Hand-over note: visit to a truck rental firm

They hire out warehouse trucks by the week and want a pallet stacker forklift that drives itself. A new crew gets it every few weeks, it gets knocked about, and then it leaves by lorry for the next site. We plan 200 a year.

- Load: 1,600 kg, centred 600 mm from the fork face. Euro pallets, 800 x 1,200, entered from the short side: openings 100 mm high, 600 mm between the outer blocks.
- It must set pallets on rack beams 2,500 mm up, and raise a full load to its top position within 30 s.
- Doors are 2,200 mm high. The truck may be 2,450 mm long and 1,000 mm wide, and must turn within a radius of 1,900 mm.
- Mass with battery: 1,600 kg at most, for their lorries' tail lifts.
- Travel at 1.5 m/s. Ramps of 5% laden and 8% empty, some with a sharp crest.
- Their chargers give 24 V and 100 A. It must recharge unattended within 2.5 hours and work 5 hours in between.
- It finds its way with nothing laid in or on the floor, because sites change.
- Anyone on the floor must be able to take it over and walk it away. Letting go must brake it.
- ISO 3691-4 for driverless trucks. Indoors, dry, 5 to 40 °C, concrete floors.
- The wheels that carry the load, and the battery, get changed at the hirer's site with hand tools.
- They will pay about €45,000, so it may cost us €27,000 to build.

We have our own machining, sheet metal, welding, painting and assembly, and regular suppliers for castings, forgings, mouldings, rubber, heat treatment, hydraulics and electronics.

## Design

## A load as heavy as the truck

The payload weighs 15.7 kN, as much as the whole truck may. A counterbalanced truck has 1,300 mm of length left behind 1,150 mm forks, so its centre of gravity lies about 650 mm behind the fork face. With the front axle 115 mm behind that face, the load pulls with 1,600 × 715 and the truck holds with 1,600 × 535. It tips.

So the load needs wheels under it. Legs outside an 800 mm pallet, 80 wide with 25 of play each side, make 1,010 mm, which is too wide. The legs therefore run under the forks. The load axle stands 616 mm ahead of the fork face, so the load's centre stays 16 mm inside the wheelbase of 1,406.

## Fork, leg and roller in 90 mm

The lowered fork's top is at 90, for the 100 mm opening. Below it lie a 6 mm skin, a gap of 2, a 12 mm bar, the 50 mm leg and 20 of ground clearance. A solid fork leaves no room for a leg, so each fork is a channel, 140 x 60, folded from S355. The Ø85 rollers reach above the skin's underside, so the skin has a window over them. Two rollers per leg share a rocker and follow the floor.

Two bars, 20 thick, stiffen each channel and are 55 deep at the root. Each fork carries 7.85 kN × 600 mm = 4.7 kN m, which × 38 mm / 1.66 × 10⁶ mm⁴ gives 108 MPa at the bars' lower edge. Just past the bars' ends, with the load spread along the pallet, the channel alone sees about 155 MPa (6.5 N/mm × 730²/2 × 44 mm / 0.49 × 10⁶ mm⁴). Each fork hangs by its sides between two shanks, so at the root no weld crosses the stretched top skin.

The legs are S355 plate. With about 10 kN at each leg's rollers, the narrow section ahead of the mast sees 10 kN × 779 mm / 48,400 mm³, about 160 MPa.

## High racks behind low doors

The forks must lift the pallet's deck 100 above its place on the beam: 2,500 + 100 + 100 − 90 = 2,610 mm of travel. I take 2,700. A single mast would be taller than the door. Two stages of 1,350 fit, with two leaf chains that lift the carriage at twice the inner mast's stroke.

The cylinders then push twice the payload and carriage, plus the inner mast: 2 × (15.7 + 1.6) + 2.3 = 36.9 kN. Two bores of 45 need 116 bar, and the relief valve opens at 140. They stand outside the uprights, which keeps the middle free for chains, cable carrier and height encoder. They don't travel, so no hose moves. At 54 mm/s the lift takes 2 kW of oil power, which a 3 kW power unit covers at 70% efficiency.

Each chain carries 8.6 kN, less than a fifth of its breaking load. The carriage's guide rollers are 242 apart, and 15.7 kN at 880 mm from the chains presses each with 29 kN, or about 31 with the forks' own weight. Hardened mast bearings with a static rating of 130 kN run in S355 channels with 20 mm flanges.

## One wheel drives, steers and brakes

Two driven wheels could steer by their speed difference, but then the wheels under the forks would have to swivel, and there is no height for that. One Ø230 steered drive wheel also needs only one gearbox and traction motor, which suits the price. At 90° of steering the truck turns about the middle of its load axle.

A 5% ramp laden takes 3,050 kg × 9.81 × (0.05 + 0.02 rolling) = 2.1 kN, or 241 N m at the wheel. The 1.5 kW motor and 23.8:1 gearbox give 108 N m continuously and 330 for short climbs. Level travel laden takes 69.

Two sprung casters steady the truck. Their springs take 1.2 to 1.9 kN each, so of about 10 kN at this end the drive wheel keeps 6 or more. The ramp then asks for a grip of about 0.35.

Turning the wheel on the spot takes about 7.6 kN × 0.7 × 19 mm = 101 N m. The steering gearmotor's 35 N m, times a 5:1 ring gear at 95%, gives 166. A slewing bearing carries the unit.

## Power without a person

A lead-acid battery of this capacity weighs about 200 kg and would use up the mass allowance. A lithium iron phosphate pack of 202 Ah weighs 58 and takes 100 A. Brass contacts in an acetal plate on the truck's side meet the charger, and a contactor keeps the positive one dead until the truck has docked. A socket below them takes a hand-plugged charger.

## Finding the way, and stopping

With nothing in the floor, the truck steers by a navigation lidar, whose top stands at 1,990 mm, so that it looks over people. Two corner scanners, a contact bumper, fork tip sensors and two stop buttons feed two safety channels. Each channel holds one of two main contactors in series and one core of the brake's cable, so either one stops the truck.

For walking it away there is a tiller, which steers by wire. A blue button on the cabinet's door stops the truck and hands it to the tiller without a key, since a key selector alone would shut out whoever lacks the key. The selector only guards the way back to automatic. A spring raises the released arm out of its driving range, and the brake sets. Stops hold it to 67° each way, so hands stay clear of the cabinet's posts.

## What 200 a year allows

Castings for the frame would need patterns and machining. Cut and folded plate needs no patterns and little machining, so chassis, carriage and cabinet are welded from it, and the mast frames from rolled channels. Chassis plates are mostly S235; legs, forks and most of the mast are S355.

An injection mould for the wide red cover would never pay back. It is vacuum formed from 6 mm ABS, which asks for 1.2° of draft and leaves a wall of about 4. The tiller's shells and grips are printed in ASA over a steel spine that takes the hands' force. Gearbox, motors, power unit, bearings and sensors are bought.

## Cables that move

The fork sensors' leads cross the mast in a cable carrier, whose wheel shares a sheave's pin. The drive motor's cables hang in a slack loop that follows 90° of steering each way. The cables of tiller and door hang free across their hinges. What the cabinet needs from below climbs to it inside the two posts.

## Building and mending it

The frames are welded and painted first. Then come rollers and casters, the drive unit from above, cylinders, power unit and switchgear, tiller bridge, and posts with the cabinet. Shims and wide holes take up 3 mm each way between cabinet and mast. The inner mast is lowered in with its carriage, and the chains are levelled at their anchors. Battery, tiller, covers and outer sensors come last.

A load roller comes out after one set screw, the rocker's pivot and spring pins. The battery slides out sideways behind a hatch with six screws.

A kit, not yet in the model, is to go with each truck, since hand tools alone would leave hands under raised forks, a leg without its rollers and 58 kg of battery to carry. Two folded steel channels, 300 long, 44 wide inside and 50 outside, stand on the cylinders' glands round the raised rods, and the empty mast is let down onto them. Lowered, it leaves 61 there, so the forks are held 2 × (300 − 61) = 478 up. A toe jack, its claw less than 20 thick, lifts the leg, and a steel block of 25 under it keeps the rollers 5 off the floor. The battery slides onto a trolley whose deck is 90 high.

## Check against the brief

The thinner legs required below before release are not yet in the model.

- **1,600 kg at 600 mm:** static strength of forks and present legs met on paper, about 160 MPa at most where 50 mm S355 yields at 335; mast frames, welds and fatigue are to be tested. The legs' rollers are only 430 apart, so side stability with the load raised is to be tested too.
- **Pallet:** met; forks 90 high and 570 wide over all.
- **Beams at 2,500:** met; fork tops reach 2,790.
- **Full lift in 30 s:** met; 25 s.
- **Size:** met; 2,220 long over bumper and feelers, or about 2,380 with the tiller lowered, 898 wide, 1,990 high.
- **Turning radius:** met; the bumper's corner sweeps 1,715.
- **Mass:** met on paper; 1,450 kg, and the first truck is to be weighed.
- **1.5 m/s:** met drive end first with the forks low; 125 rpm on a Ø230 wheel. Forks first, or with them over 300 high, the safety controller stops the truck above 0.3 m/s; the hirer must be asked whether that will do; if not, faster travel forks first needs scanners that watch that end.
- **Ramps:** torque met for short climbs only; 5% laden asks for 241 N m and 8% empty for 164, and the motor gives 108 continuously. Its heating on the longest ramp must be worked out before release, and a larger motor fitted if it gets too hot. A sharp 8% crest is missed: it needs 1,406 × 0.08 / 4 = 28 mm under the legs, and there are 20. Until the legs change, such crests must be rounded; at the foot the forks must always be carried raised, and over a crest too, since their bars hang as low as the legs. A sharp 5% crest needs 18, and laden legs bend by 10,000 × 779³ / (3 × 210,000 × 1.53 × 10⁶) = 4.9 mm at the rollers; the middle sinks by half of that, which leaves no room. Before release the legs must get thinner from below along their middle, by 8 mm, what they bend and what the wheels' treads wear, in a stronger steel; stress, welds and how far a raised load then leans have to be worked out, and both crests tested. This is the price of legs under low forks.
- **Charging:** time met on paper, 202 Ah at 100 A takes 2 hours; docking unattended is to be tested.
- **5 hours' work:** to be tested; 4.85 kWh allows 0.97 kW on average, but laden travel takes 69 N m × 13 rad/s = 0.9 kW at the wheel, and the electronics 0.19 more. The hirer must be asked for the share of travel, lifts and waiting, and the average worked out; if it is higher, the battery must grow, though 2.5 hours at 100 A fill no more than 250 Ah, enough for 1.2 kW.
- **Nothing in the floor:** met by the lidar; finding its way is to be tested on site.
- **Hand control, braking on release:** provided; the blue button needs no key, so anyone can take the truck over. The arm's return is to be tested.
- **ISO 3691-4, and work at 5 to 40 °C:** to be tested.
- **Changes on site:** planned for load rollers and battery, with hand tools and the kit, which has yet to be drawn and tried.
- **Knocks, and leaving by lorry:** not shown; a 5 mm hoop behind the bumper and 8 mm side plates face the knocks, which are to be tested. Lashing points are missing from the model and must be added.
- **€27,000:** not costed; parts and working hours must be priced before release. The single drive unit, welded plate, formed cover and bought units serve it. Brushing long plate edges by hand and the kit for changes on site will add to it.

design.py (build123d, millimetres) builds the pieces and their assembly, and ends with product, the parts list, where each made piece names the folder of its shop programs. Its other words: bodies: what moves as one, the first standing still; joins: how the copies of a body hold; joints: a tree, each at 0 in the pose drawn; stops: copies that meet at the end of a range; couples: gears, screws, belts and cables; rolls: how it runs on the floor; springs: their two ends; cables: drawn only; order: each copy with the way it comes from, and how far; show: about six seconds of the product at work; along: threaded on before the wire is fixed; carries: the load of its use; yearly: how many are made in a year; spec: the ratings, loads, sizes and flows of such a product; drives: what moves each axis; tools: tool points with their payload; unit: two parts of one bought reducer or screw. Part 1 of 6:

FILE: design.py
import functools
import math

from build123d import *

PITCH = {3: 0.5, 4: 0.7, 5: 0.8, 6: 1, 8: 1.25, 10: 1.5, 12: 1.75, 16: 2}  # ISO 261 coarse
TAP_DRILL = {3: 2.5, 4: 3.3, 5: 4.2, 6: 5, 8: 6.8, 10: 8.5, 12: 10.2, 16: 14}
CLEAR = {3: 3.4, 4: 4.5, 5: 5.5, 6: 6.6, 8: 9, 10: 11, 12: 13.5, 16: 17.5}  # ISO 273 medium
EDGE_BREAK = 0.3  # large plates that a hand meets are brushed to this chamfer after cutting
# The fork end is +y and the red drive end -y. Frame plates are drawn from the truck's centre line and the floor.


def ring(r, count, start=0):
    return [(r * math.cos(math.radians(start + 360 * k / count)), r * math.sin(math.radians(start + 360 * k / count))) for k in range(count)]


def grid(us, vs):
    return [(u, v) for u in us for v in vs]


def pm(v):
    return (-v, v)


# Chassis
HALF, SIDE_T = 395, 8
INNER = HALF - SIDE_T
BASE_Z, BASE_T, BASE_HALF, BASE_FRONT, BASE_REAR, BASE_R = 70, 20, 420, -1045, -290, 60
BASE_TOP = BASE_Z + BASE_T
HOOP_T, HOOP_Z, BUMPER_Z, BUMPER_H, BUMPER_D = 5, 45, 52, 34, 24
BUMPER_SCREW_Z, BUMPER_SIDE_Y, BUMPER_FRONT_X, BUMPER_LEAD = 64, (-340, -620, -900), (-260, 0, 260), (372, -400)
BUMPER_RAIL_T, BUMPER_RAIL_H, BUMPER_BARB, BUMPER_LEAD_D, BUMPER_LEAD_Z = 4, 22, 0.8, 8, 65
REAR_WALL, REAR_WALL_T, FRONT_WALL, FRONT_WALL_T = -420, 15, -628, 20  # the bulkheads' faces toward the mast
BAY_REAR, BAY_FRONT = REAR_WALL - REAR_WALL_T, FRONT_WALL - FRONT_WALL_T
SKIRT_TOP, SKIRT_T, SKIRT_REAR, NICHE_TOP, NICHE_X, NICHE_Y = 250, 8, -829, 217, 261, -983
SKIRT_LINE = [(HALF, SKIRT_REAR), (HALF, -971, 104), (125, -1002, 1400)]  # outer face; corner and bow radii inside
SIDE_REAR, SIDE_TOP = -304, 741
SIDE_EDGE = [(-668, SIDE_TOP), (-753, 694, 20), (-816, SKIRT_TOP), (SKIRT_REAR, SKIRT_TOP)]
SIDE_NOTCH = [(SIDE_REAR, 251), (-337, 286, 10), (-337, 564, 10), (SIDE_REAR, 595)]
VENTS, VENT_L, VENT_W = [(-485, 605), (-578, 605), (-520, 581), (-612, 581)], 56, 10
SIDE_WINDOWS, WINDOW_Z = [(-626, -499), (-796, -678)], (99, 192)
TRIM_EDGE, TRIM_T = [(-750, 610), (-818, 610), (-866, SKIRT_TOP), (-802, SKIRT_TOP)], 3
DOCK_SENSORS, DOCK_W, DOCK_H = [(-498, 478), (-608, 478)], 36, 23
SOCKET_AT, SOCKET, SOCKET_SCREWS = (-565, 179), (48, 20, 62), grid(pm(16), [22])  # the manual charger's socket hangs in the side window
BOSS_AT, BOSS_D, BOSS_T = (-361, 709), 46, 3
CHARGE_Y, CHARGE_Z, CHARGE_W, CHARGE_H, CHARGE_T, CHARGE_POCKET = -572, 394, 157, 135, 20, 8.5
LONG_CONTACT, SHORT_CONTACT, CONTACT_T = (130, 19), (55, 15), 10
LONG_CONTACT_AT, SHORT_CONTACTS = (0, 45), [(-33, 14), (33, -18), (-33, -18), (33, 14)]
LONG_STUDS, SHORT_STUDS, CHARGE_SCREWS, CHARGE_EYE = pm(40), pm(12), grid(pm(70), [-36]), (-48, -49)
TERMINAL_D, TERMINAL_L, TERMINAL_PILOT, LUG_PALM, LUG_REACH = 14, 28, (8, 5), 3, 36
POWER_CONTACTS = (LONG_CONTACT_AT, SHORT_CONTACTS[2])
LID_T, LID_FRONT, LID_SEAM = 3, -653, 215
LID_LINE = [(HALF - 2, SIDE_TOP + 2), (366, 790), (250, 822)]
LID_TOP = LID_LINE[-1][1]
LID_SCREWS = (190, 230)
LID_PAD, LID_PAD_AT = (120, 70, 2), (100, -525)
WALL_MIDDLES = (REAR_WALL - REAR_WALL_T / 2, FRONT_WALL - FRONT_WALL_T / 2)
WEB_X, WEB_T, WEB_FRONT, WEB_TOP, WEB_SCREWS = 183, 25, -958, 343, (-768, -850, -932)
WEB_DOWEL, WEB_DOWEL_Y, WEB_DOWEL_SEAT, WEB_DOWEL_FIT = (10, 40), -809, 9.98, 10.03  # the seats are reamed after welding
DOWEL_FLOAT, DOWEL_SLOT_DEPTH = 4, 21  # one dowel stands in a hole and the other in a slot, so their spacing is free
COVER_PAD, COVER_PAD_AT, COVER_LEAN, COVER_SKEW = (16, 60, 3.5), (-971.8, 300), 6, 7.4  # hook pads keep the red cover's lower half on the webs' noses
CASTER_X, CASTER_Y, CASTER_D, CASTER_W, CASTER_TRAIL, CASTER_TOP, CASTER_HOLES = 296, -790, 115, 55, 22, 150, grid(pm(40), pm(45))  # nearly on the drive axle
CASTER_PLATE, CASTER_PLATE_T, SEAT_T, CASTER_TRAVEL, SPINDLE_D, SLEEVE_D, SLEEVE_PILOT, CASTER_GUIDE = (52, 57), 8, 12, 10, 30, 55, 50, (0, 47)
CASTER_SPRING = {"wire": 9, "outer": 76, "active_coils": 3, "free_length": 86, "fitted_length": 70}  # 1.2 to 1.9 kN each, which leaves the drive wheel 6 kN or more of its end's 10
SEAT_TOP = CASTER_TOP + SEAT_T
CASTER_SHELF_Z, CASTER_SHELF_T, CASTER_SHELF_W = SEAT_TOP + CASTER_SPRING["fitted_length"], 15, 120
SPINDLE_TOP, BUSH_L = CASTER_SHELF_Z + 2, 25
SHELF_T, POST_SHELF_Z, POST_SHELF_X = 20, 635, 292
BATTERY, BATTERY_Y = (550, 184, 280), (FRONT_WALL + BAY_REAR) / 2  # eight cells of 174 x 54 x 207 stand in a row in it
BATTERY_TAB, BATTERY_STOP, BATTERY_SCREWS, PLUG, PLUG_Z, PLUG_GRIP = (5, 27), (20, 25), pm(70), (34, 76, 60), 235, 0.04
HATCH_TOP, HATCH_LAP, HATCH_T = 402, 40, 3  # the battery slides out through the far side
HATCH_SCREWS = grid((FRONT_WALL - 30, BAY_REAR + 30), (115, 255, 395))
HOSE_Z, HOSE_WAY, POLE_Z, MINUS_X, PLUS_WAY, LOOM_Z = 272, (330, 424), 750, -240, (-185, 661), 560  # cable and hose ways

# Legs and load rollers
FORK_X, LEG_Z, LEG_T, LEG_W, LEG_END_W, LEG_REAR, LEG_END = 215, 20, 50, 82, 116, -645, 765
LEG_ROOT_W, LEG_ROOT, LEG_TOP, LEG_TOP_END = 220, (-560, -470, -197, -178), (70, 12), 300  # wide under the mast and doubled under the fork
LOAD_AXLE, ROLLER_D, ROLLER_W, ROLLER_PITCH, ROCKER_T, ROCKER_H, ROCKER_GAP = 601, 85, 70, 108, 8, 40, 37
ROLLER_Z = ROLLER_D / 2
LEG_WINDOW = 2 * (ROCKER_GAP + ROCKER_T + 1)
AXLE_D, LEG_GRUB_X = 20, (LEG_WINDOW + LEG_END_W) / 4
PIN_GROOVE, AXLE_PIN, BEARING_W = (6.2, 2), (3, 36), 14

# Drive and steering
DRIVE_Y, WHEEL_D, WHEEL_W, WHEEL_STUDS = -805, 230, 75, ring(45, 5, 90)
WHEEL_Z = WHEEL_D / 2
GEARBOX_TOP, LAY_X, HELICAL_RATIO, BEVEL_RATIO = 286, 76, 2.8, 8.5
MODULE, RING_TEETH, PINION_TEETH, RING_T, PINION_T, BACKLASH = 3, 100, 20, 20, 20, 0.15
SLEW_BORE, SLEW_D, SLEW_H, SLEW_STEP, SLEW_RACE, SLEW_SEAT = 160, 295, 35, 5, 228, 3
SLEW_Z = GEARBOX_TOP + RING_T
PINION_ANGLE = 36
PINION_AT = ring(MODULE * (RING_TEETH + PINION_TEETH) / 2, 1, PINION_ANGLE)[0]
INNER_HOLES, OUTER_HOLES = ring(92, 8, 22.5), ring(135, 8, PINION_ANGLE - 22.5)
DRIVE_PLATE_T, FIXTURE_HOLES = 25, grid(pm(160), [-135]) + [(-160, 135)]  # these hold it on the mill
DRIVE_TOP = WEB_TOP + DRIVE_PLATE_T
MOTOR_Z, MOTOR_D, MOTOR_H, MOTOR_FLANGE = SLEW_Z + SLEW_H, 160, 195, 15
BRAKE_Z, BRAKE_D, BRAKE_H, BRAKE_HOLES, ENCODER_HOLES = MOTOR_Z + MOTOR_H, 128, 57.4, ring(56, 3, 90), ring(34, 2)
STEER_HOLES, STEER_SHAFT, STEER_FLANGE = grid(pm(36), pm(36)), 22, 10
PINION_Z = GEARBOX_TOP + 1
STEER_DOG_R, STEER_DOG_W, STEER_DOG_T, STEER_DOG_HOLES, STEER_STOP = 178, 30, 12, grid(pm(25), [-124]), (20, 30, 20)  # the dog meets a stop at 95 degrees each way
PUMP_X, PUMP_Z, PUMP_HOLES, PUMP_PORTS, PUMP_FLANGE, PUMP_POLES = 302, 520, grid(pm(62), pm(18)), (12, 38), (74, 35, 12), grid((-69, -101), [212])
GAUGE_PORT, GAUGE_THREAD, PRESSURE_SENSOR_L = (-50, -110, 0), (14, 12, 1.5), 45  # ISO 9974-1, M14 x 1.5, behind the check valve
PLATE_T, PLATE_BOX, PLATE_TAB, PLATE_SCREWS, UNIT_FLANGE = 8, (-378, -88, 386, 604), (-332, -248, 684), grid([-369, -96], [396, 594]), 5
CONTROLLERS = {"traction": (-284, 542, 150, 116, 55), "steering": (-284, 432, 150, 84, 45), "pump": (-155, 542, 100, 116, 50), "fuse box": (-290, 645, 75, 70, 30)}  # x, z, width, height, depth
SWITCHGEAR = {"fuse": (170, -570, 70, 70, 40), "charger": (80, -570, 84, 70, 40), "charge fuse": (0, -570, 50, 70, 40), "first": (-75, -570, 84, 90, 70), "second": (-170, -570, 84, 90, 70),
              "socket charger": (80, -475, 84, 70, 40), "return": (-150, -475, 70, 60, 30)}  # x, y, width, length, height
SWITCH_SHELF_HALF, SWITCH_SHELF_T, SWITCH_Z = 220, 6, 575
STUD_COUNT = {"traction": 5, "steering": 5, "pump": 3, "fuse box": 5}
GUSSET_X, GUSSET_T, GUSSET_SCREWS = 213, 15, (-670, -760)
BRIDGE_Z, BRIDGE_T = 692, 12
BRIDGE_TOP = BRIDGE_Z + BRIDGE_T

# Mast
RAIL_D, RAIL_W, RAIL_T = 160, 70, 20
OUTER_X, OUTER_Y, OUTER_TOP = 328, -283, 1798
FINGER_GAP = 28  # between all that rises and the fixed ties; ISO 13854 asks 25
MAST_X, MAST_Y, MAST_Z = OUTER_X - RAIL_W - 5, OUTER_Y + FINGER_GAP, 85
OUTER_FRONT, MAST_FRONT = OUTER_Y - RAIL_D / 2, MAST_Y - RAIL_D / 2
MAST_NOTCH, STROKE = MAST_FRONT - 8, 1350
GUIDE_D, GUIDE_BORE, GUIDE_W, STUB_COLLAR, STUB_L, STUB_SPIGOT = 119.5, 50, 40, 7, 52, 25
PAD_T, PAD_SHIM = 2.2, 0.5  # the shim sets the side play of the welded frames to 0.3
MAST_ROLLERS, CARRIAGE_ROLLERS = (152, 412), (145, 387)  # 31 kN on 36 mm of tread press the flange with 720 MPa
BEAM_Z, BEAM_T, TIE_T, TIE_Z, TIE_H, INNER_TIES, MAST_TIES = 709, 40, 15, 1498, 100, (110, 1400), (190, 785)
MAST_TIE_HOLES = grid((65, 78), (76, 88))
TIE_SCREWS = [TIE_Z + TIE_H / 2 + z for z in pm(13)]
CROWN_Z, CROWN_T, CROWN_HALF, CROWN_FRONT, CROWN_WALL, CROWN_R = 1802, 20, 394, -490, 8, 45
CROWN_TOP = CROWN_Z + CROWN_T
CROWN_SIDE = [(CROWN_FRONT - 1, 1726), (-370, 1726), (-230, 1776, 5), (-230, CROWN_TOP, 8), (-304, CROWN_TOP), (-324, 1843, 12), (-412, 1843, 12), (-432, CROWN_TOP), (CROWN_FRONT - 1, CROWN_TOP)]
CYL_D, CYL_BORE, ROD_D, CYL_Y, CYL_Z = 55, 45, 35, -272, 255
CYL_X = INNER - CYL_D / 2
CYL_SCREW = (8, 14)  # in the base's spigot
CYL_BASE_W, CYL_BASE_H, PISTON_H, GLAND_THREAD, GLAND_IN, GLAND_OUT, GLAND_NOSE, GLAND_FLATS = 60, 38, 32, 50, 51, 15, 27, 50
PORT_FACE, PORT_SEAL, ROD_BUSH, PISTON_HOLES, ROD_BAR_HOLE = (26, 1), (16.7, 24, 1.5), (39, 30), grid(pm(12), [0]), (8, 46)
LEAD_IN, EASE, COLLAR_THREAD = 15, 0.45, (8, 27)
RING_BORE, RING_LEAD, RING_LEAD_R, RING_GROOVE, GLAND_LAND = 51, 2.5, (0.3, 2), (47, 3.15), (50.8, 3.5)  # ISO 3601-2 housing and lead-in of the gland's O-ring
RING_TOP = GLAND_IN - GLAND_LAND[1]
RELIEF_BAR = 140  # the most oil pressure that the cylinders see; the rated load takes 116
GLAND_Z = CYL_Z + CYL_BASE_H + PISTON_H + STROKE
COLLAR_D, COLLAR_Z, COLLAR_SOCKET, BREATHER_Z = 62, GLAND_Z + 2, 8, GLAND_Z + 20  # its weld lies outside the tube and above the piston's travel
TUBE_Z, TUBE_TOP, COLLAR_H = CYL_Z + CYL_BASE_H - 5, COLLAR_Z + COLLAR_SOCKET, GLAND_Z + GLAND_IN - COLLAR_Z
FOOT_T, FOOT_RIBS, FOOT_SCREWS = 20, (-294, -210), (112, 180)
STRAP_T, STRAP_H, STRAP_SCREW, SADDLE_T = 3, 46, -213, 20
STRAP_PLAY = 5  # round the tube, which follows the crown's lean of 3 under load; only the rollers guide the mast
CHAIN_X, CHAIN_PITCH, CHAIN_W, CHAIN_H = 138, 15.875, 20, 15  # leaf chain ISO 4347 LH1034
SHEAVE_Y, SHEAVE_Z, SHEAVE_R, SHEAVE_W, SHEAVE_PIN, HANGER_T = -345, 1735, 50, 30, 25, 15
ANCHOR_H, TAKE_UP, ANCHOR_STUDS, LUG_Z, LUG_T = 62, 33, (105, 52), 225, 25
CARRIER_X, CARRIER_W, CARRIER_H, CARRIER_PITCH = -86, 28, 20, 22  # its wheel shares a sheave's pin
FIXED_RUN, MOVING_RUN = SHEAVE_Y - SHEAVE_R, SHEAVE_Y + SHEAVE_R
CARRIER_WAY, CARRIER_END_H, CARRIER_END_HOLES = 22, 30, grid(pm(8), [22])
WIRE_AT, WIRE_HOLES = (100, -278), grid(pm(28), pm(44))  # draw-wire encoder
WIRE_EYE, WIRE_OUTLET_H, EYE_DROP = (CARRIER_END_HOLES[1][0] - CARRIER_X, MOVING_RUN + CARRIER_END_HOLES[1][1]), 90, 21  # the eye is screwed under the far chain lug, plumb over the outlet
HEIGHT_SWITCH = (150, 25)  # in the lowest mast tie; it sees the inner mast's lower tie until the forks stand 300 high

# Carriage and forks
FACE, FORK_L, FORK_W, FORK_H, FORK_T, FORK_R, FORK_TOP, FORK_HEEL = -15, 1150, 140, 60, 6, 9, 90, -165
TIP_Y, TIP_HOLES = FACE + FORK_L - FORK_W / 2, grid(pm(12), [22])
FEELER, FEELER_ROOT, FEELER_AIM, FEELER_DROOP = (3, 60), (-19, 46, -15), 145, 5  # it ends within the fork's width and 10 ahead of its tip
FORK_WINDOW, NOSE_WINDOW = (74, 164), (40, 38)  # the nose is open from that angle, and so high
FORK_BAR, FORK_BAR_END, FORK_BAR_DROP, FORK_BAR_TAPER = (20, 45), 455, 10, (0, 120)  # deeper at the root: 110 MPa under the rated load
SHANK_T, SHANK_FOOT, SHANK_REAR, HEEL_T, HEEL_GAP = 15, 24, 130, 15, 5  # each fork hangs by its sides between two shanks, and no weld crosses its top
HEEL_Z = FORK_TOP + HEEL_GAP
PALLET_EYES, PALLET_SENSOR_L = grid(pm(60), [112]), 22  # they face a Euro pallet's cross board, on the floor and lifted
BACK_T, BACK_HALF, BACK_TOP, CHEEK_X, CHEEK_T = 25, 215, 828, MAST_X - RAIL_W - 25, 20
BOW_X, BOW_TOP, BOW_FOOT, BOW_BAR, BOW_R, BOW_RUNG = 300, 828, 250, (10, 40), 20, 540

# Red cover and deck
COVER_REAR, COVER_WALL, COVER_R, COVER_DRAFT = -655, 4.1, 8, 1.2  # the wall is what forming leaves of 6 mm
# z, half width at the rear, y of the corner, its radius, x and y of the crease, y of the middle
COVER_ROWS = [(230, 383.5, -966, 116, 151, -995, -1000), (708, 383.5, -910, 146, 226, -936, -945), (743, 383.5, -901, 148, 226, -927, -937), (830, 342, -850, 112, 222, -872, -884)]
COVER_EAVE, COVER_RIDGE, COVER_BROW = (400, 779), (263, 825), 256
SCOOP = [(269, -685, 821), (362, -705, 790), (316, -775, 789), (269, -870, 818), (330, -870, 785)]
NOTCH, NOTCH_Z = [(244, -600), (244, -897, 10), (186, -962)], 748
COVER_SCREW, COVER_SEAT, BRIDGE_EAR = (210, BRIDGE_Z + BRIDGE_T / 2), -937, -933.45
STRIP_LINE = [(-236, 781), (-95, 777), (-30, 764), (11, 736), (11, 711), (-40, 733), (-100, 746), (-246, 753)]  # seen along the corner's diagonal
STRIP_T, TAPE_T = 3, 2
STRIP_AT, STRIP_LEAD, LED_Y = (252, -912), (262, 730), -925
LED_LINE, LED_W, LED_T = [(-228, 767), (-97, 761), (-35, 748), (5, 727)], 8, 1.5  # the LED tape runs behind the whole lens
SLIT, SLIT_Z, SLIT_W = (-812, -866), 624, 3
DECK_Z, DECK_T, DECK_SLOPE, DECK_LINE = 812, 2, 60, [(242, COVER_REAR), (242, -868), (190, -903)]
DECK_POSTS, KNOB_AT = grid(pm(110), [-690, -768]), (142, -822)
SCANNER_AT, SCANNER_W, SCANNER_TOP, GUARD_H, GUARD_T, GUARD_FEET = (346, -975), 96, 190, 62, 3, grid(pm(65), [-14])

# Tiller
COLUMN_H, COLUMN_HOLES, TILLER_SHAFT, SHAFT_Z, NECK_Z, CLEVIS_Z = 96, ring(36, 4, 45), 30, 650, 846, 866
DOG_Z, DOG_T, DOG_R, DOG_NOSE, SHAFT_FLATS = BRIDGE_Z - 12.5, 12, 24, (16, 48), 24
YAW_STOP_D, YAW_STOP_SEAT, YAW_STOPS = 12, 11.98, grid(pm(38), [DRIVE_Y - 14])
YAW_RANGE = 67  # the grips stay 100 from the posts (ISO 13854); the steering, by wire, then stands at 90
YAW_SENSOR_HOLES, YAW_GRUB_Z = [(-22, -52), (22, -52)], -16
PIVOT_Z, PIVOT_D, CUP_R, CUP_T, CUP_GAP, CLEVIS_T = 919, 16, 53, 4, 37, 8
PITCH_RANGE, STOP_R, STOP_ANGLE, STOP_D, STOP_SEAT = 65, 36, 25, 8, 7.98  # at any yaw the head stays 28 above the cover
DAMPER_D, DAMPER_T, DAMPER_EAR, DAMPER_HOLES = 50, 10, 3, ring(19, 2, 90)
ARBOR_D = 35  # it keeps the spring's coil centred on the pivot
PITCH_SWITCH_X, PITCH_SWITCH_T, PITCH_SWITCH_HOLES = 26.5, 11, (-4, 6)
ARM_W, ARM_T, ARM_FRONT, ARM_WALL, ARM_TOP, ARM_TOP_REAR, ARM_CAP = 72, 3, -41, 47, 179, -14, 8  # from the pivot
ARM_COVER, ARM_COVER_HOLES = (58, 72, 176), grid(pm(23), (96, 166))  # width, from, to
HEAD_AT, HEAD_TILT, HEAD_W, HEAD_WALL, GRIP_D, THROTTLE_U = (-850, 1128), 40, 72, 5, 32, 178
HEAD_SIDE = [(-36, 2, 6), (-5, -24.5), (124, -79, 8), (153, -48), (200, -51, 5), (204, 24, 10), (168, 33, 40), (88, 27, 200), (-16, 24, 20)]
GRIP_LINE = [(66, THROTTLE_U, -2), (138, 162, -21), (186, 114, -28), (146, 56, -20), (HEAD_W / 2 + 0.3, 16, 0)]
HEAD_SCREWS, HEAD_WAY, GRIP_ROD = grid(pm(24), (50, 112)), (20, -836), (12, 130)
SPINE_T, SPINE_FOOT, SPINE_END, ROD_HOLE = 12, (-856, -831), 11, 12.1  # a lean of 500 N on the grips gives 80 MPa at its foot
GRIP_SCREW_X, GRIP_SCREW_SEAT = 80, -11.1
UPPER_ROD, WING_PIN, THROTTLE_FLOOR = (12, 180), (5, -16), -17
THROTTLE_SCREWS = grid(pm(16), [184])

# Posts, cabinet and top sensors
CAB_T, CAB_REAR, CAB_FRONT, CAB_Z, CAB_TOP, CAB_CORNER = 3, -498, -662, 1326, 1725, 56
CAB_IN, CAB_MIDDLE = INNER - CAB_T, (CAB_Z + CAB_TOP) / 2
TIE_SHIM, EAR_HOLE, POST_HOLE, POST_WASHER_T = (24, 5), 13, 18, 4  # shims and wide holes take up 3 each way between the welded frames
TIE_HALF = CAB_IN - TIE_SHIM[1]
POST_Y, POST_D, POST_W, POST_FOOT_T, POST_BOLTS = -580, 80, 40, 10, [(315, -492), (362, -492), (315, -598)]
POST_Z = POST_SHELF_Z + SHELF_T + POST_FOOT_T
STOP_AT, SPEAKER_AT, SPEAKER_HOLES = (-559, 1459), (-579, 1582), grid(pm(35), pm(34))
DOOR_T, DOOR_FACE, DOOR_D, PANEL_T = 2, -693, 28, 2
HINGE_AT, HINGE_Z, HINGE_H, HINGE_HOLES = (-INNER - 6, -663.5), (1430, 1621), 56, (28, -14)
LOUVRE, LOUVRE_PITCH, LOUVRES = ((351, 148), (311, 103)), 35, 8
BUTTONS, BUTTON_HOLE = [(-174, 54), (174, 54), (174, -53), (-174, -53)], 22.5  # IEC 60947-5-1 D22
SCREEN, SCREEN_Z, SCREEN_HOLES, LOCK_AT, KEEPER_Y = (236, 162), 4, grid(pm(110), pm(73)), (247, 0), -642
ANTENNAS, ANTENNA_H, LAMP_Y, LAMP = grid(pm(275), [-632]), 205, -562, 52
COLUMN_Y, TRAY_Z, TRAY_T, HOOD_HALF, HOOD_Y, HOOD_TOP, HOOD_T = -586, 1835, 3, 88, (-524, -694), 1926, 2
LIDAR_Y, LIDAR_TOP, LIDAR_HOLES, HOOD_SCREWS = -618, 1990, grid(pm(62), [-578, -658]), grid([-545, -675], [1851])
TOP_LAMP_Y, CAMERA_AT, CAMERA_W, CAMERA_TILT, COLUMN_WAY_Z, TRAY_WAY = -718, (-724, 1788), 140, 30, 1808, -572
CAMERA_LOCK_R, CAMERA_SWING = 16, 20
RADIO_AT, RADIO_HOLES = (126, -598), pm(45)
MODULES = {"computer": (-215, 1590, 200, 140, 70), "safety": (-30, 1600, 110, 120, 85), "switch": (105, 1600, 100, 120, 45),
           "converter": (-215, 1420, 160, 100, 50)}  # x, z, width, height, depth
BOARD, BOARD_AT, BOARD_HOLES, STANDOFF = (120, 80, 1.6), (20, 1420), grid(pm(55), pm(35)), 10
BOARD_PLUGS = {"supply": (-38, -30), "command": (-5, -30), "speaker": (38, -30), "near lamp": (-36, 30), "top lamp": (0, 30), "far lamp": (36, 30)}


# ---------------------------------------------------------------- drawing aids
UP = (Align.CENTER, Align.CENTER, Align.MIN)
CUT = Mode.SUBTRACT


def sin(a):
    return math.sin(math.radians(a))


def cos(a):
    return math.cos(math.radians(a))


def tan(a):
    return math.tan(math.radians(a))


def both(*half):
    """A symmetric outline from its right half."""
    return [*half, *[(-p[0], *p[1:]) for p in reversed(half) if p[0]]]


def outline(*points):
    """A face through corners (u, v), or (u, v, radius) where the corner is rounded."""
    corners = []
    for k, p in enumerate(points):
        here = Vector(p[0], p[1])
        if len(p) < 3 or not p[2]:
            corners.append([here])
            continue
        a, b = ((Vector(q[0], q[1]) - here).normalized() for q in (points[k - 1], points[(k + 1) % len(points)]))
        half = a.get_angle(b) / 2
        corners.append([here + a * p[2] / tan(half), here + (a + b).normalized() * (p[2] / sin(half) - p[2]), here + b * p[2] / tan(half)])
    edges = []
    for this, after in zip(corners, corners[1:] + corners[:1]):
        if len(this) == 3:
            edges.append(Edge.make_three_point_arc(*this))
        if (after[0] - this[-1]).length > 1e-5:
            edges.append(Edge.make_line(this[-1], after[0]))
    face = Face(Wire(edges))
    return face if face.normal_at().Z > 0 else -face


def rect(u0, u1, v0, v1, r=0):
    return outline((u0, v0, r), (u1, v0, r), (u1, v1, r), (u0, v1, r))


def slot(a, b, width):
    """A round-ended slot between two centres."""
    a, b = Vector(a), Vector(b)
    u = (b - a).normalized() * width / 2
    v = Vector(-u.Y, u.X)
    return outline(*[(p.X, p.Y, width / 2) for p in (a - u - v, b + u - v, b + u + v, a - u + v)])


def shifted(points, d):
    """An open line of corners moved d to its left."""
    p = [Vector(q[0], q[1]) for q in points]
    left = [Vector(-(b - a).Y, (b - a).X).normalized() for a, b in zip(p, p[1:])]
    return [tuple(q + (m + n) * d / (1 + m.dot(n)))[:2] for q, m, n in zip(p, left[:1] + left, left + left[-1:])]


def strip(points, t, r):
    """The section of bent sheet: one face runs through the corners, the metal lies to its left, and r (or a corner's third number) is the inside radius."""
    near, far = [points[0][:2]], shifted(points, t)
    for k in range(1, len(points) - 1):
        a, b, c = points[k - 1:k + 2]
        left, inside = (b[0] - a[0]) * (c[1] - b[1]) > (b[1] - a[1]) * (c[0] - b[0]), b[2] if len(b) > 2 else r
        near.append((*b[:2], inside + t * left))
        far[k] = (*far[k], inside + t * (not left))
    return outline(*near, points[-1][:2], *reversed(far))


def flange(a, b, t, r, angle, far):
    """A flange folded down from the edge a-b of a sheet whose top is z = 0 and which lies left of that edge. far: its free corners (along the edge, down the flange)."""
    a, b = Vector(a), Vector(b)
    along, down = (b - a).normalized(), Vector(0, 0, -1)
    out, centre = along.cross(-down), a + down * (r + t)
    normal = out * sin(angle) - down * cos(angle)
    bend = Solid.revolve(Face(Wire.make_polygon([a, b, b + down * t, a + down * t])), angle, Axis(centre, along))
    root, leg = centre + normal * (r + t), out * cos(angle) + down * sin(angle)
    face = Face(Wire.make_polygon([root + along * s + leg * l for s, l in ((0, 0), *far, ((b - a).length, 0))]))
    return bend.fuse(Solid.extrude(face, -normal * t))


def cut_out(*faces):
    for face in faces:
        add(face, mode=CUT)


def holes(d, points):
    with Locations(*points):
        Circle(d / 2, mode=CUT)


def block(x0, x1, y0, y1, z0, z1, mode=Mode.ADD):
    with Locations(((x0 + x1) / 2, (y0 + y1) / 2, (z0 + z1) / 2)):
        Box(abs(x1 - x0), abs(y1 - y0), abs(z1 - z0), mode=mode)


def toward(at, way):
    """A place whose z axis points that way."""
    return Location(Plane(at, z_dir=way))


def post(d, length, points, way=(0, 0, 1), mode=Mode.ADD):
    with Locations(*[toward(p, way) for p in points]):
        Cylinder(d / 2, length, align=UP, mode=mode)


def drill(d, depth, points, way=(0, 0, -1)):
    post(d, depth, points, way, CUT)


def tap(d, depth, points, way=(0, 0, -1)):
    """Blind threads, with the core hole three pitches deeper and the drill's point."""
    core, deep = TAP_DRILL[d] / 2, depth + 3 * PITCH[d]
    tool = Solid.revolve(Plane.XZ * outline((0, 0), (d / 2, 0), (d / 2, depth), (core, depth), (core, deep), (0, deep + core / tan(59))), 360, Axis.Z)
    add([toward(p, way) * tool for p in points], mode=CUT)


def turned(*profile, mode=Mode.ADD):
    """Revolves corners (radius, z) about z."""
    add(Solid.revolve(Plane.XZ * outline(*profile), 360, Axis.Z), mode=mode)


def slab(face, t, plane=Plane.XY, mode=Mode.ADD):
    extrude(plane * face, t, dir=plane.z_dir, mode=mode)


def across(face, width, x=0, mode=Mode.ADD):
    """Extrudes a side view (y, z) across the width, about x."""
    slab(face, width, Plane.YZ.offset(x - width / 2), mode)


def break_edges(sheet, t, size):
    """Chamfers the cut edges on both sides of a sheet t thick, all but small round holes and the reliefs at bends. A size of 0 leaves the blank as it is cut."""
    if size:
        crosses = lambda edge: abs(edge.length - t) < 0.01
        small = lambda edge: edge.radius < 11.5 if edge.is_closed else edge.length < 5
        cuts = [face for face in sheet.faces() if any(map(crosses, face.edges()))]
        chamfer([edge for face in cuts for edge in face.edges() if not crosses(edge) and not small(edge)], size)


def threads(d, points, way, depth, male=False, pitch=None):
    return [{"male": male, "d": d, "pitch": pitch or PITCH[d], "from": list(Vector(p)), "to": list(Vector(p) + Vector(way) * depth)} for p in points]


# ---------------------------------------------------------------- chassis
def scanner_place(side):
    """On the base at a front corner; the scanner looks along its own -y."""
    return Pos(side * SCANNER_AT[0], SCANNER_AT[1], BASE_TOP) * Rot(0, 0, side * 45)


def spot(place, point):
    return tuple((place * Pos(*point)).position)


def make_base_plate(edge=EDGE_BREAK):
    with BuildPart() as plate:
        with BuildSketch():
            rail_rear = OUTER_Y + RAIL_D / 2 + 6
            add(outline(*both((BASE_HALF, BASE_FRONT, BASE_R), (BASE_HALF, BASE_REAR + 20, 5), (HALF, BASE_REAR + 45), (HALF, rail_rear, 5), (MAST_X + 3, rail_rear, 3),
                              (MAST_X + 3, MAST_NOTCH, 3), (CHEEK_X - 15, MAST_NOTCH, 10), (CHEEK_X - 15, -218, 10))))
            holes(300, [(0, DRIVE_Y)])  # the drive wheel swings in it
            holes(174, grid(pm(CASTER_X), [CASTER_Y]))
            holes(24, [BUMPER_LEAD])
            holes(6, [spot(scanner_place(s), p)[:2] for s in pm(1) for p in GUARD_FEET] + [(WIRE_AT[0] + x, WIRE_AT[1] + y) for x, y in WIRE_HOLES])
        extrude(amount=BASE_T)
        break_edges(plate, BASE_T, edge)
    return plate.part


def bumper_screws():
    """Points on the hoop's inner face, and the way out."""
    return ([((s * BASE_HALF, y, BUMPER_SCREW_Z), (s, 0, 0)) for s in pm(1) for y in BUMPER_SIDE_Y]
            + [((x, BASE_FRONT, BUMPER_SCREW_Z), (0, -1, 0)) for x in BUMPER_FRONT_X])


def make_bumper_hoop(edge=EDGE_BREAK):
    with BuildPart() as hoop:
        slab(strip(both((BASE_HALF, BASE_REAR), (BASE_HALF, BASE_FRONT)), HOOP_T, BASE_R), BASE_TOP - HOOP_Z, Plane.XY.offset(HOOP_Z))
        break_edges(hoop, HOOP_T, edge)
        for at, way in bumper_screws():
            drill(5, HOOP_T, [at], way)
        drill(BUMPER_LEAD_D, HOOP_T, [(BASE_HALF, BUMPER_LEAD[1], BUMPER_LEAD_Z)], (1, 0, 0))
    return hoop.part


def round_hoop(*section):
    """Sweeps corners (distance from the hoop, height over the bumper's middle) along the hoop."""
    x, y = BASE_HALF + HOOP_T, BASE_FRONT - HOOP_T
    with BuildLine(mode=Mode.PRIVATE) as path:
        FilletPolyline((x, BASE_REAR, 0), (x, y, 0), (-x, y, 0), (-x, BASE_REAR, 0), radius=BASE_R + HOOP_T)
    sweep(Plane.XZ.offset(-BASE_REAR) * outline(*[(x + u, BUMPER_Z + BUMPER_H / 2 + v, *r) for u, v, *r in section]), path.wire())


def rail_edge(side):
    """The barbed edge that the rubber snaps over."""
    h = BUMPER_RAIL_H / 2
    return [(0, side * h), (2, side * h), (2, side * (h + BUMPER_BARB)), (BUMPER_RAIL_T, side * h)]


def make_bumper_rail():
    with BuildPart() as rail:
        round_hoop(*rail_edge(-1), *rail_edge(1)[::-1])
        for at, way in bumper_screws():
            drill(CLEAR[5], HOOP_T + BUMPER_RAIL_T, [at], way)
        drill(BUMPER_LEAD_D, HOOP_T + BUMPER_RAIL_T, [(BASE_HALF, BUMPER_LEAD[1], BUMPER_LEAD_Z)], (1, 0, 0))
    return rail.part


def make_bumper():
    with BuildPart() as edge:
        h, room = BUMPER_H / 2, BUMPER_RAIL_H / 2 - 1  # a channel clears the screws' heads
        channel = [(BUMPER_RAIL_T, room), (BUMPER_RAIL_T + 3.5, room), (BUMPER_RAIL_T + 3.5, -room), (BUMPER_RAIL_T, -room)]
        round_hoop((0, -h), (BUMPER_D, -h, 14), (BUMPER_D, h, 14), (0, h), *rail_edge(1), *channel, *rail_edge(-1)[::-1])
    return edge.part


def make_leg(edge=EDGE_BREAK):
    with BuildPart() as leg:
        with BuildSketch():
            root = [(w / 2, y, 20) for w, y in zip((LEG_W, LEG_ROOT_W, LEG_ROOT_W, LEG_W), LEG_ROOT)]
            add(outline(*both((LEG_W / 2, LEG_REAR), *root, (LEG_W / 2, FORK_BAR_END + 6), (LEG_END_W / 2, FORK_BAR_END + 30), (LEG_END_W / 2, LEG_END, 40))))
            cut_out(rect(*pm(LEG_WINDOW / 2), LOAD_AXLE - 108, LOAD_AXLE + 108, 12))
        extrude(amount=LEG_T)
        break_edges(leg, LEG_T, edge)
        drill(AXLE_D, LEG_END_W, [(-LEG_END_W / 2, LOAD_AXLE, ROLLER_Z - LEG_Z)], (1, 0, 0))
        drill(6, LEG_Z + LEG_T - ROLLER_Z, [(LEG_GRUB_X, LOAD_AXLE, LEG_T)])
    return leg.part


def make_leg_top():
    with BuildPart() as bar:
        block(*pm(LEG_TOP[0] / 2), 0, LEG_TOP_END - MAST_NOTCH, 0, LEG_TOP[1])
    return bar.part


def make_rocker_plate():
    with BuildPart() as plate:
        with BuildSketch(Plane.YZ):
            SlotCenterToCenter(ROLLER_PITCH, ROCKER_H)
            holes(AXLE_D, grid(pm(ROLLER_PITCH / 2), [0]))
            holes(AXLE_D + 3, [(0, 0)])
        extrude(amount=ROCKER_T / 2, both=True)
        drill(AXLE_PIN[0], ROCKER_H, [(0, y, ROCKER_H / 2) for y in pm(ROLLER_PITCH / 2)])
    return plate.part


def pin(d, length, lead=1):
    turned((0, 0), (d / 2 - lead, 0), (d / 2, lead), (d / 2, length - lead), (d / 2 - lead, length), (0, length))


def sleeve(outside, bore, length, z=0, mode=Mode.ADD):
    turned((bore / 2, z), (outside / 2, z), (outside / 2, z + length), (bore / 2, z + length), mode=mode)


def make_rocker_pin():
    """It slides into the leg, and the set screw holds it by its groove."""
    with BuildPart() as axle:
        width, depth = PIN_GROOVE
        pin(AXLE_D - 0.04, LEG_END_W)  # f7, for ISO 3547 bushes
        sleeve(AXLE_D, AXLE_D - 2 * depth, width, LEG_END_W / 2 + LEG_GRUB_X - width / 2, CUT)
    return axle.part


def make_roller_axle():
    with BuildPart() as axle:
        length = 2 * (ROCKER_GAP + ROCKER_T)
        pin(AXLE_D - 0.03, length, 0.5)  # a sliding seat: the inner rings of the 6204 bearings stand still
        drill(AXLE_PIN[0], AXLE_D, [(-AXLE_D / 2, 0, z) for z in (ROCKER_T / 2, length - ROCKER_T / 2)], (1, 0, 0))
    return axle.part


def make_axle_pin():
    return dowel(*AXLE_PIN)


def make_bearing_spacer():
    with BuildPart() as spacer:
        sleeve(26, AXLE_D + 1, ROLLER_W - 2 * BEARING_W)
    return spacer.part


def make_rocker_bush():
    with BuildPart() as bush:
        sleeve(AXLE_D + 3, AXLE_D, ROCKER_T)
    return bush.part


def make_load_roller():
    with BuildPart() as roller:
        r, w, seat = ROLLER_D / 2, ROLLER_W / 2, 46.986 / 2
        turned((seat, -w), (r, -w, 3), (r, w, 3), (seat, w), (seat, w - BEARING_W), (20, w - BEARING_W), (20, BEARING_W - w), (seat, BEARING_W - w))  # N7 seats for two 6204
    return roller.part


def make_roller_bearing_inner():
    with BuildPart() as race:
        sleeve(28.6, AXLE_D, BEARING_W)
    return race.part


def make_roller_bearing_outer():
    with BuildPart() as race:
        sleeve(47, 28.7, BEARING_W)
    return race.part


def make_roller_shim():
    with BuildPart() as shim:
        sleeve(28, AXLE_D + 0.1, ROCKER_GAP - ROLLER_W / 2)  # DIN 988
    return shim.part


def side_plate(charging, edge):
    with BuildPart() as plate:
        with BuildSketch(Plane.YZ):
            add(outline((SIDE_REAR, BASE_TOP), *SIDE_NOTCH, (SIDE_REAR, BEAM_Z), (REAR_WALL, BEAM_Z), (REAR_WALL, SIDE_TOP), *SIDE_EDGE, (SKIRT_REAR, BASE_TOP)))
            with Locations(*VENTS):
                SlotCenterToCenter(VENT_L, VENT_W, mode=CUT)
            cut_out(rect(*SIDE_WINDOWS[1], *WINDOW_Z, 4))
            if charging:
                cut_out(rect(*SIDE_WINDOWS[0], *WINDOW_Z, 4), rect(CHARGE_Y - 57, CHARGE_Y + 57, CHARGE_Z - 58, CHARGE_Z + 61, 5))
                holes(5, [(CHARGE_Y + y, CHARGE_Z + z) for y, z in CHARGE_SCREWS])
                with Locations(*DOCK_SENSORS):
                    Rectangle(DOCK_W - 6, DOCK_H - 6, mode=CUT)
                holes(4, [(y + dy, z + 24) for y, z in DOCK_SENSORS for dy in pm(12)])
                holes(CLEAR[4], [(SOCKET_AT[0] + y, SOCKET_AT[1] + z) for y, z in SOCKET_SCREWS])
            else:
                cut_out(rect(FRONT_WALL, BAY_REAR, 0, HATCH_TOP, 4))
                holes(6, HATCH_SCREWS)
        extrude(amount=SIDE_T / 2, both=True)
        break_edges(plate, SIDE_T, edge)
    return plate.part


def make_charging_side_plate(edge=EDGE_BREAK):
    return side_plate(True, edge)


def make_side_plate(edge=EDGE_BREAK):
    return side_plate(False, edge)


def make_battery_hatch(edge=EDGE_BREAK):
    with BuildPart() as hatch:
        with BuildSketch(Plane.YZ):
            add(rect(FRONT_WALL - HATCH_LAP, BAY_REAR + HATCH_LAP, BASE_TOP + 2, HATCH_TOP + 12, 8))
            holes(CLEAR[6], HATCH_SCREWS)
        extrude(amount=HATCH_T)
        break_edges(hatch, HATCH_T, edge)
    return hatch.part


def make_beam_boss():
    """Ties the anchor beam's end to the side plate."""
    with BuildPart() as boss:
        post(BOSS_D, BOSS_T, [(0, 0, 0)])
    return boss.part


def make_window_plate():
    with BuildPart() as plate:
        with BuildSketch(Plane.YZ):
            y0, y1 = SIDE_WINDOWS[1]
            add(rect(y0 - 8, y1 + 8, WINDOW_Z[0] + 16, WINDOW_Z[1] + 8, 3))
            cut_out(slot((y1 - 6, 150), (y1 - 56, 150), 10))
        extrude(amount=TRIM_T / 2, both=True)
    return plate.part


def make_side_trim(edge=EDGE_BREAK):
    with BuildPart() as trim:
        across(outline(*TRIM_EDGE), TRIM_T)
        break_edges(trim, TRIM_T, edge)
    return trim.part


def bulkhead_face():
    """As wide as the chassis, with the lid's shape on top."""
    under = shifted([*LID_LINE, (0, LID_TOP)], LID_T)
    (x0, z0), (x1, z1) = under[:2]
    return outline(*both((INNER, BASE_TOP), (INNER, z0 + (z1 - z0) * (INNER - x0) / (x1 - x0)), (*under[1], 4), (*under[2], 4)))


def make_rear_bulkhead():
    with BuildPart() as wall:
        with BuildSketch(Plane.XZ):
            add(bulkhead_face())
            cut_out(*[slot((s * CYL_X, LOOM_Z), (s * 500, LOOM_Z), 50) for s in pm(1)], slot((PUMP_X + PUMP_PORTS[0], HOSE_WAY[1]), (500, HOSE_WAY[1]), 36))  # ways for hoses and cables
        extrude(amount=REAR_WALL_T)
        tap(5, 11, [(s * x, -REAR_WALL_T / 2, LID_TOP - LID_T) for s in pm(1) for x in LID_SCREWS])
    return wall.part


def module_holes(x, z, w, h, depth=0):
    return [(x - w / 2 + 7, z + h / 2 - 7), (x + w / 2 - 7, z - h / 2 + 7)]


def make_front_bulkhead():
    with BuildPart() as wall:
        with BuildSketch(Plane.XZ):
            add(bulkhead_face())
            with Locations(HOSE_WAY, (MINUS_X, POLE_Z), (KNOB_AT[0], POLE_Z), PLUS_WAY, (-335, 350), (-335, 200)):
                RectangleRounded(70, 44, 15, mode=CUT)  # ways for hoses and cables
            holes(10, [(PUMP_X + x, PUMP_Z + z) for x, z in PUMP_HOLES])
            holes(6, PLATE_SCREWS)
        extrude(amount=FRONT_WALL_T)
        tap(5, 11, [(s * x, -FRONT_WALL_T / 2, LID_TOP - LID_T) for s in pm(1) for x in LID_SCREWS])
    return wall.part


def make_drive_web():
    with BuildPart() as web:
        nose = [(COVER_PAD_AT[0] + (z - COVER_PAD_AT[1]) * tan(COVER_LEAN), z, 5) for z in (WEB_TOP, SKIRT_TOP + 12)]
        across(outline((BAY_FRONT, BASE_TOP), (BAY_FRONT, WEB_TOP), *nose, (WEB_FRONT, SKIRT_TOP - 4, 10), (WEB_FRONT, BASE_TOP)), WEB_T)
        tap(12, 24, [(0, y, WEB_TOP) for y in WEB_SCREWS])
        seat, depth = WEB_DOWEL_SEAT / 2, WEB_DOWEL[1] / 2 + 2
        add(toward((0, WEB_DOWEL_Y, WEB_TOP), (0, 0, -1)) * Solid.revolve(Plane.XZ * outline((0, 0), (seat, 0), (seat, depth), (0, depth + seat / tan(59))), 360, Axis.Z), mode=CUT)
    return web.part


def make_web_dowel():
    return dowel(*WEB_DOWEL)


def make_steering_stop():
    with BuildPart() as stop:
        Box(*STEER_STOP)
    return stop.part


def make_pump_ledge():
    """The power unit rests on it while its screws go in."""
    with BuildPart() as ledge:
        block(*pm(60), 0, -12, 0, -12)
    return ledge.part


def make_cover_pad():
    with BuildPart() as pad:
        w, h, t = COVER_PAD
        slab(rect(*pm(w / 2), *pm(h / 2), 2), t, Plane.XZ)
    return pad.part


def make_skirt(edge=EDGE_BREAK):
    with BuildPart() as skirt:
        slab(strip(both(*SKIRT_LINE)[::-1], SKIRT_T, 0), SKIRT_TOP - BASE_TOP, Plane.XY.offset(BASE_TOP))
        for s in pm(1):  # the scanners' niches, cut square to the plate
            slab(outline((s * (NICHE_X + 2), NICHE_Y - 17), (s * 500, NICHE_Y - 17), (s * 500, -800), (s * (NICHE_X - 21), -800)), NICHE_TOP, mode=CUT)
        break_edges(skirt, SKIRT_T, edge)
    return skirt.part


def niche_line():
    return Vector(NICHE_X, NICHE_Y + 5), Vector(INNER + 3, SKIRT_REAR - 4)


def make_niche_wall():
    with BuildPart() as wall:
        a, b = niche_line()
        Box((b - a).length - 4, 6, NICHE_TOP - BASE_TOP, align=UP)
        drill(20, 6, [(x, -3, 30) for x in pm(35)], (0, 1, 0))  # for the scanner's cable
    return wall.part


def make_niche_roof():
    with BuildPart() as roof:
        with BuildSketch():
            rear, corner, bow = (Vector(p) for p in shifted(SKIRT_LINE, -SKIRT_T))
            end = corner + (bow - corner) * (corner.X - NICHE_X + 14) / (corner.X - bow.X)
            add(outline((rear.X, rear.Y), (corner.X, corner.Y, SKIRT_LINE[1][2]), (end.X, end.Y), (rear.X - 24, rear.Y)))
        extrude(amount=4)
    return roof.part


def make_caster_shelf():
    with BuildPart() as shelf:
        with BuildSketch():
            add(rect(WEB_X + WEB_T - CASTER_X, INNER - CASTER_X, *pm(CASTER_SHELF_W / 2)))
            holes(SLEEVE_PILOT + 0.4, [(0, 0)])
            holes(STOP_D + 1, [CASTER_GUIDE])
        extrude(amount=CASTER_SHELF_T)
    return shelf.part


def caster_face():
    return rect(*pm(CASTER_PLATE[0]), *pm(CASTER_PLATE[1]), 10)


def make_caster_sleeve():
    """Its lower end is the upper stop of the travel, and the floor of its recess the lower one."""
    with BuildPart() as guide:
        low, top, floor = SEAT_TOP + CASTER_TRAVEL - CASTER_SHELF_Z, CASTER_SHELF_T, SPINDLE_TOP - CASTER_SHELF_Z
        r, pilot, bore = SLEEVE_D / 2, SLEEVE_PILOT / 2, SPINDLE_D / 2 + 2
        turned((bore + 0.5, low), (r - 1, low), (r, low + 1), (r, 0), (pilot, 0), (pilot, top - 1), (pilot - 1, top), (21, top), (21, floor), (bore + 0.5, floor), (bore, floor - 0.5), (bore, low + 0.5))
    return guide.part


def make_caster_seat():
    with BuildPart() as seat:
        with BuildSketch():
            add(caster_face())
            holes(10, CASTER_HOLES)
            holes(STOP_SEAT, [CASTER_GUIDE])
            holes(25, [(0, 0)])
        extrude(amount=SEAT_T)
    return seat.part

def make_caster_spindle():
    """Its shoulder stands on the seat, and its pilot is welded from below."""
    with BuildPart() as spindle:
        r, top = SPINDLE_D / 2 - 0.03, SPINDLE_TOP - SEAT_TOP
        turned((0, 4 - SEAT_T), (11.45, 4 - SEAT_T), (12.45, 5 - SEAT_T), (12.45, 0), (r, 0), (r, top - 1), (r - 1, top), (0, top))
        tap(10, 20, [(0, 0, top)])
    return spindle.part


def make_caster_spring():
    with BuildPart() as spring:
        sleeve(CASTER_SPRING["outer"], CASTER_SPRING["outer"] - 2 * CASTER_SPRING["wire"], CASTER_SPRING["fitted_length"])
    return spring.part


def make_caster_washer():
    with BuildPart() as washer:
        sleeve(40, CLEAR[10], 4)
    return washer.part


def make_caster_plate():
    with BuildPart() as plate:
        under = CASTER_TOP - CASTER_PLATE_T
        slab(caster_face(), CASTER_PLATE_T, Plane.XY.offset(under))
        turned((0, 126), (20, 126), (20, 130), (12, 130), (12, under), (0, under))
        drill(CLEAR[10], CASTER_PLATE_T, [(x, y, CASTER_TOP) for x, y in CASTER_HOLES])
    return plate.part


def make_caster_fork():
    with BuildPart() as fork:
        sleeve(88, 24.1, 11.8, 130.1)
        z = CASTER_D / 2
        for x in pm(CASTER_W / 2 + 4):
            across(outline((-26, 131), (26, 131), (CASTER_TRAIL + 17, z - 16, 14), (CASTER_TRAIL - 17, z - 16, 14)), 7, x)
        post(20, CASTER_W + 2, [(-CASTER_W / 2 - 1, CASTER_TRAIL, z)], (1, 0, 0))
    return fork.part


def make_caster_wheel():
    with BuildPart() as wheel:
        r, w = CASTER_D / 2, CASTER_W / 2
        turned((10.05, -w), (22, -w), (26, 8 - w), (38, 8 - w), (42, -w), (r, -w, 5), (r, w, 5), (42, w), (38, w - 8), (26, w - 8), (22, w), (10.05, w))
    return wheel.part


def post_way():
    return Pos(CAB_IN - POST_W / 2 - 2, POST_Y) * rect(*pm(12), *pm(32), 8)


def make_post_shelf():
    with BuildPart() as shelf:
        with BuildSketch():
            add(rect(POST_SHELF_X, INNER, FRONT_WALL, BAY_REAR))
            holes(10, POST_BOLTS)
            cut_out(post_way())
        extrude(amount=SHELF_T)
    return shelf.part


def make_bridge_gusset():
    with BuildPart() as gusset:
        across(outline((BAY_FRONT, 606), (BAY_FRONT, BRIDGE_Z), (-785, BRIDGE_Z), (-785, BRIDGE_Z - 34, 8)), GUSSET_T)
        tap(8, 16, [(0, y, BRIDGE_Z) for y in GUSSET_SCREWS])
    return gusset.part


def make_lid_shoulder():
    with BuildPart() as lid:
        slab(strip([*LID_LINE, (LID_SEAM + 1, LID_TOP)], LID_T, 4), REAR_WALL - LID_FRONT, Plane.XZ.offset(-REAR_WALL))
        slab(outline((339, 797.4), (335, 783), (380, 700), (420, 700), (420, 830), (348, 830)), POST_D + 12, Plane.XZ.offset(-POST_Y - POST_D / 2 - 6), CUT)  # the post
        drill(CLEAR[5], LID_T, [(LID_SCREWS[1], y, LID_TOP) for y in WALL_MIDDLES])
    return lid.part


def make_near_lid_shoulder():
    with BuildPart() as lid:
        add(make_lid_shoulder().mirror(Plane.YZ))
    return lid.part


def make_battery_lid(edge=EDGE_BREAK):
    with BuildPart() as lid:
        with BuildSketch():
            add(rect(*pm(LID_SEAM), LID_FRONT, REAR_WALL, 2))
            holes(CLEAR[5], grid(pm(LID_SCREWS[0]), WALL_MIDDLES))
            cut_out(slot((-40, -480), (40, -480), 22))  # hand hold
        extrude(amount=LID_T)
        break_edges(lid, LID_T, edge)
    return lid.part


def make_lid_pad():
    with BuildPart() as pad:
        with BuildSketch():
            SlotOverall(*LID_PAD[:2])
        extrude(amount=LID_PAD[2])
    return pad.part


def make_battery():
    """It slides on its own skids until the tab at its outer end meets the stop bar."""
    with BuildPart() as pack:
        (w, d, h), (t, high) = BATTERY, BATTERY_TAB
        slab(rect(*pm(w / 2), *pm(d / 2), 6), h - 4, Plane.XY.offset(4))
        for y in pm(d / 2 - 25):
            block(*pm(w / 2 - 10), y - 15, y + 15, 0, 4)
        across(rect(*pm(d / 2 - 8), h - 10, h + high, 5), t, (w - t) / 2)
        drill(CLEAR[10], t, [(w / 2, y, h + high - BATTERY_STOP[1] / 2) for y in BATTERY_SCREWS], (-1, 0, 0))
        slab(strip([(w / 2, -60), (w / 2 + 40, -60), (w / 2 + 40, 60), (w / 2, 60)], 8, 6), 20, Plane.XY.offset(50))  # handle
        z = PLUG_Z - BASE_TOP
        block(w / 2, w / 2 + PLUG[0] + 6, *pm(PLUG[1] / 2 + 3), z - 40, z + 25)  # socket
        slab(plug_face(PLUG_GRIP), 25, Plane((w / 2 + PLUG[0] / 2 + 3, 0, z)), CUT)
    return pack.part


def plug_face(grip=0):
    """One corner is cut off, so that it goes in one way only."""
    a, b = PLUG[0] / 2 - grip / 2, PLUG[1] / 2 - grip / 2
    return outline((-a, -b, 3), (a, -b, 3), (a, b - 10), (a - 10, b), (-a, b, 3))


def make_battery_plug():
    with BuildPart() as plug:
        slab(plug_face(), PLUG[2])
    return plug.part


def make_battery_stop():
    with BuildPart() as bar:
        block(0, -BATTERY_STOP[0], *pm((BAY_REAR - FRONT_WALL) / 2), *pm(BATTERY_STOP[1] / 2))
        drill(10, BATTERY_STOP[0], [(0, y, 0) for y in BATTERY_SCREWS], (-1, 0, 0))
    return bar.part


def make_switch_shelf():
    with BuildPart() as shelf:
        with BuildSketch():
            add(rect(*pm(SWITCH_SHELF_HALF), FRONT_WALL, BAY_REAR))
            holes(5, [p for box in SWITCHGEAR.values() for p in module_holes(*box)])
        extrude(amount=SWITCH_SHELF_T)
    return shelf.part
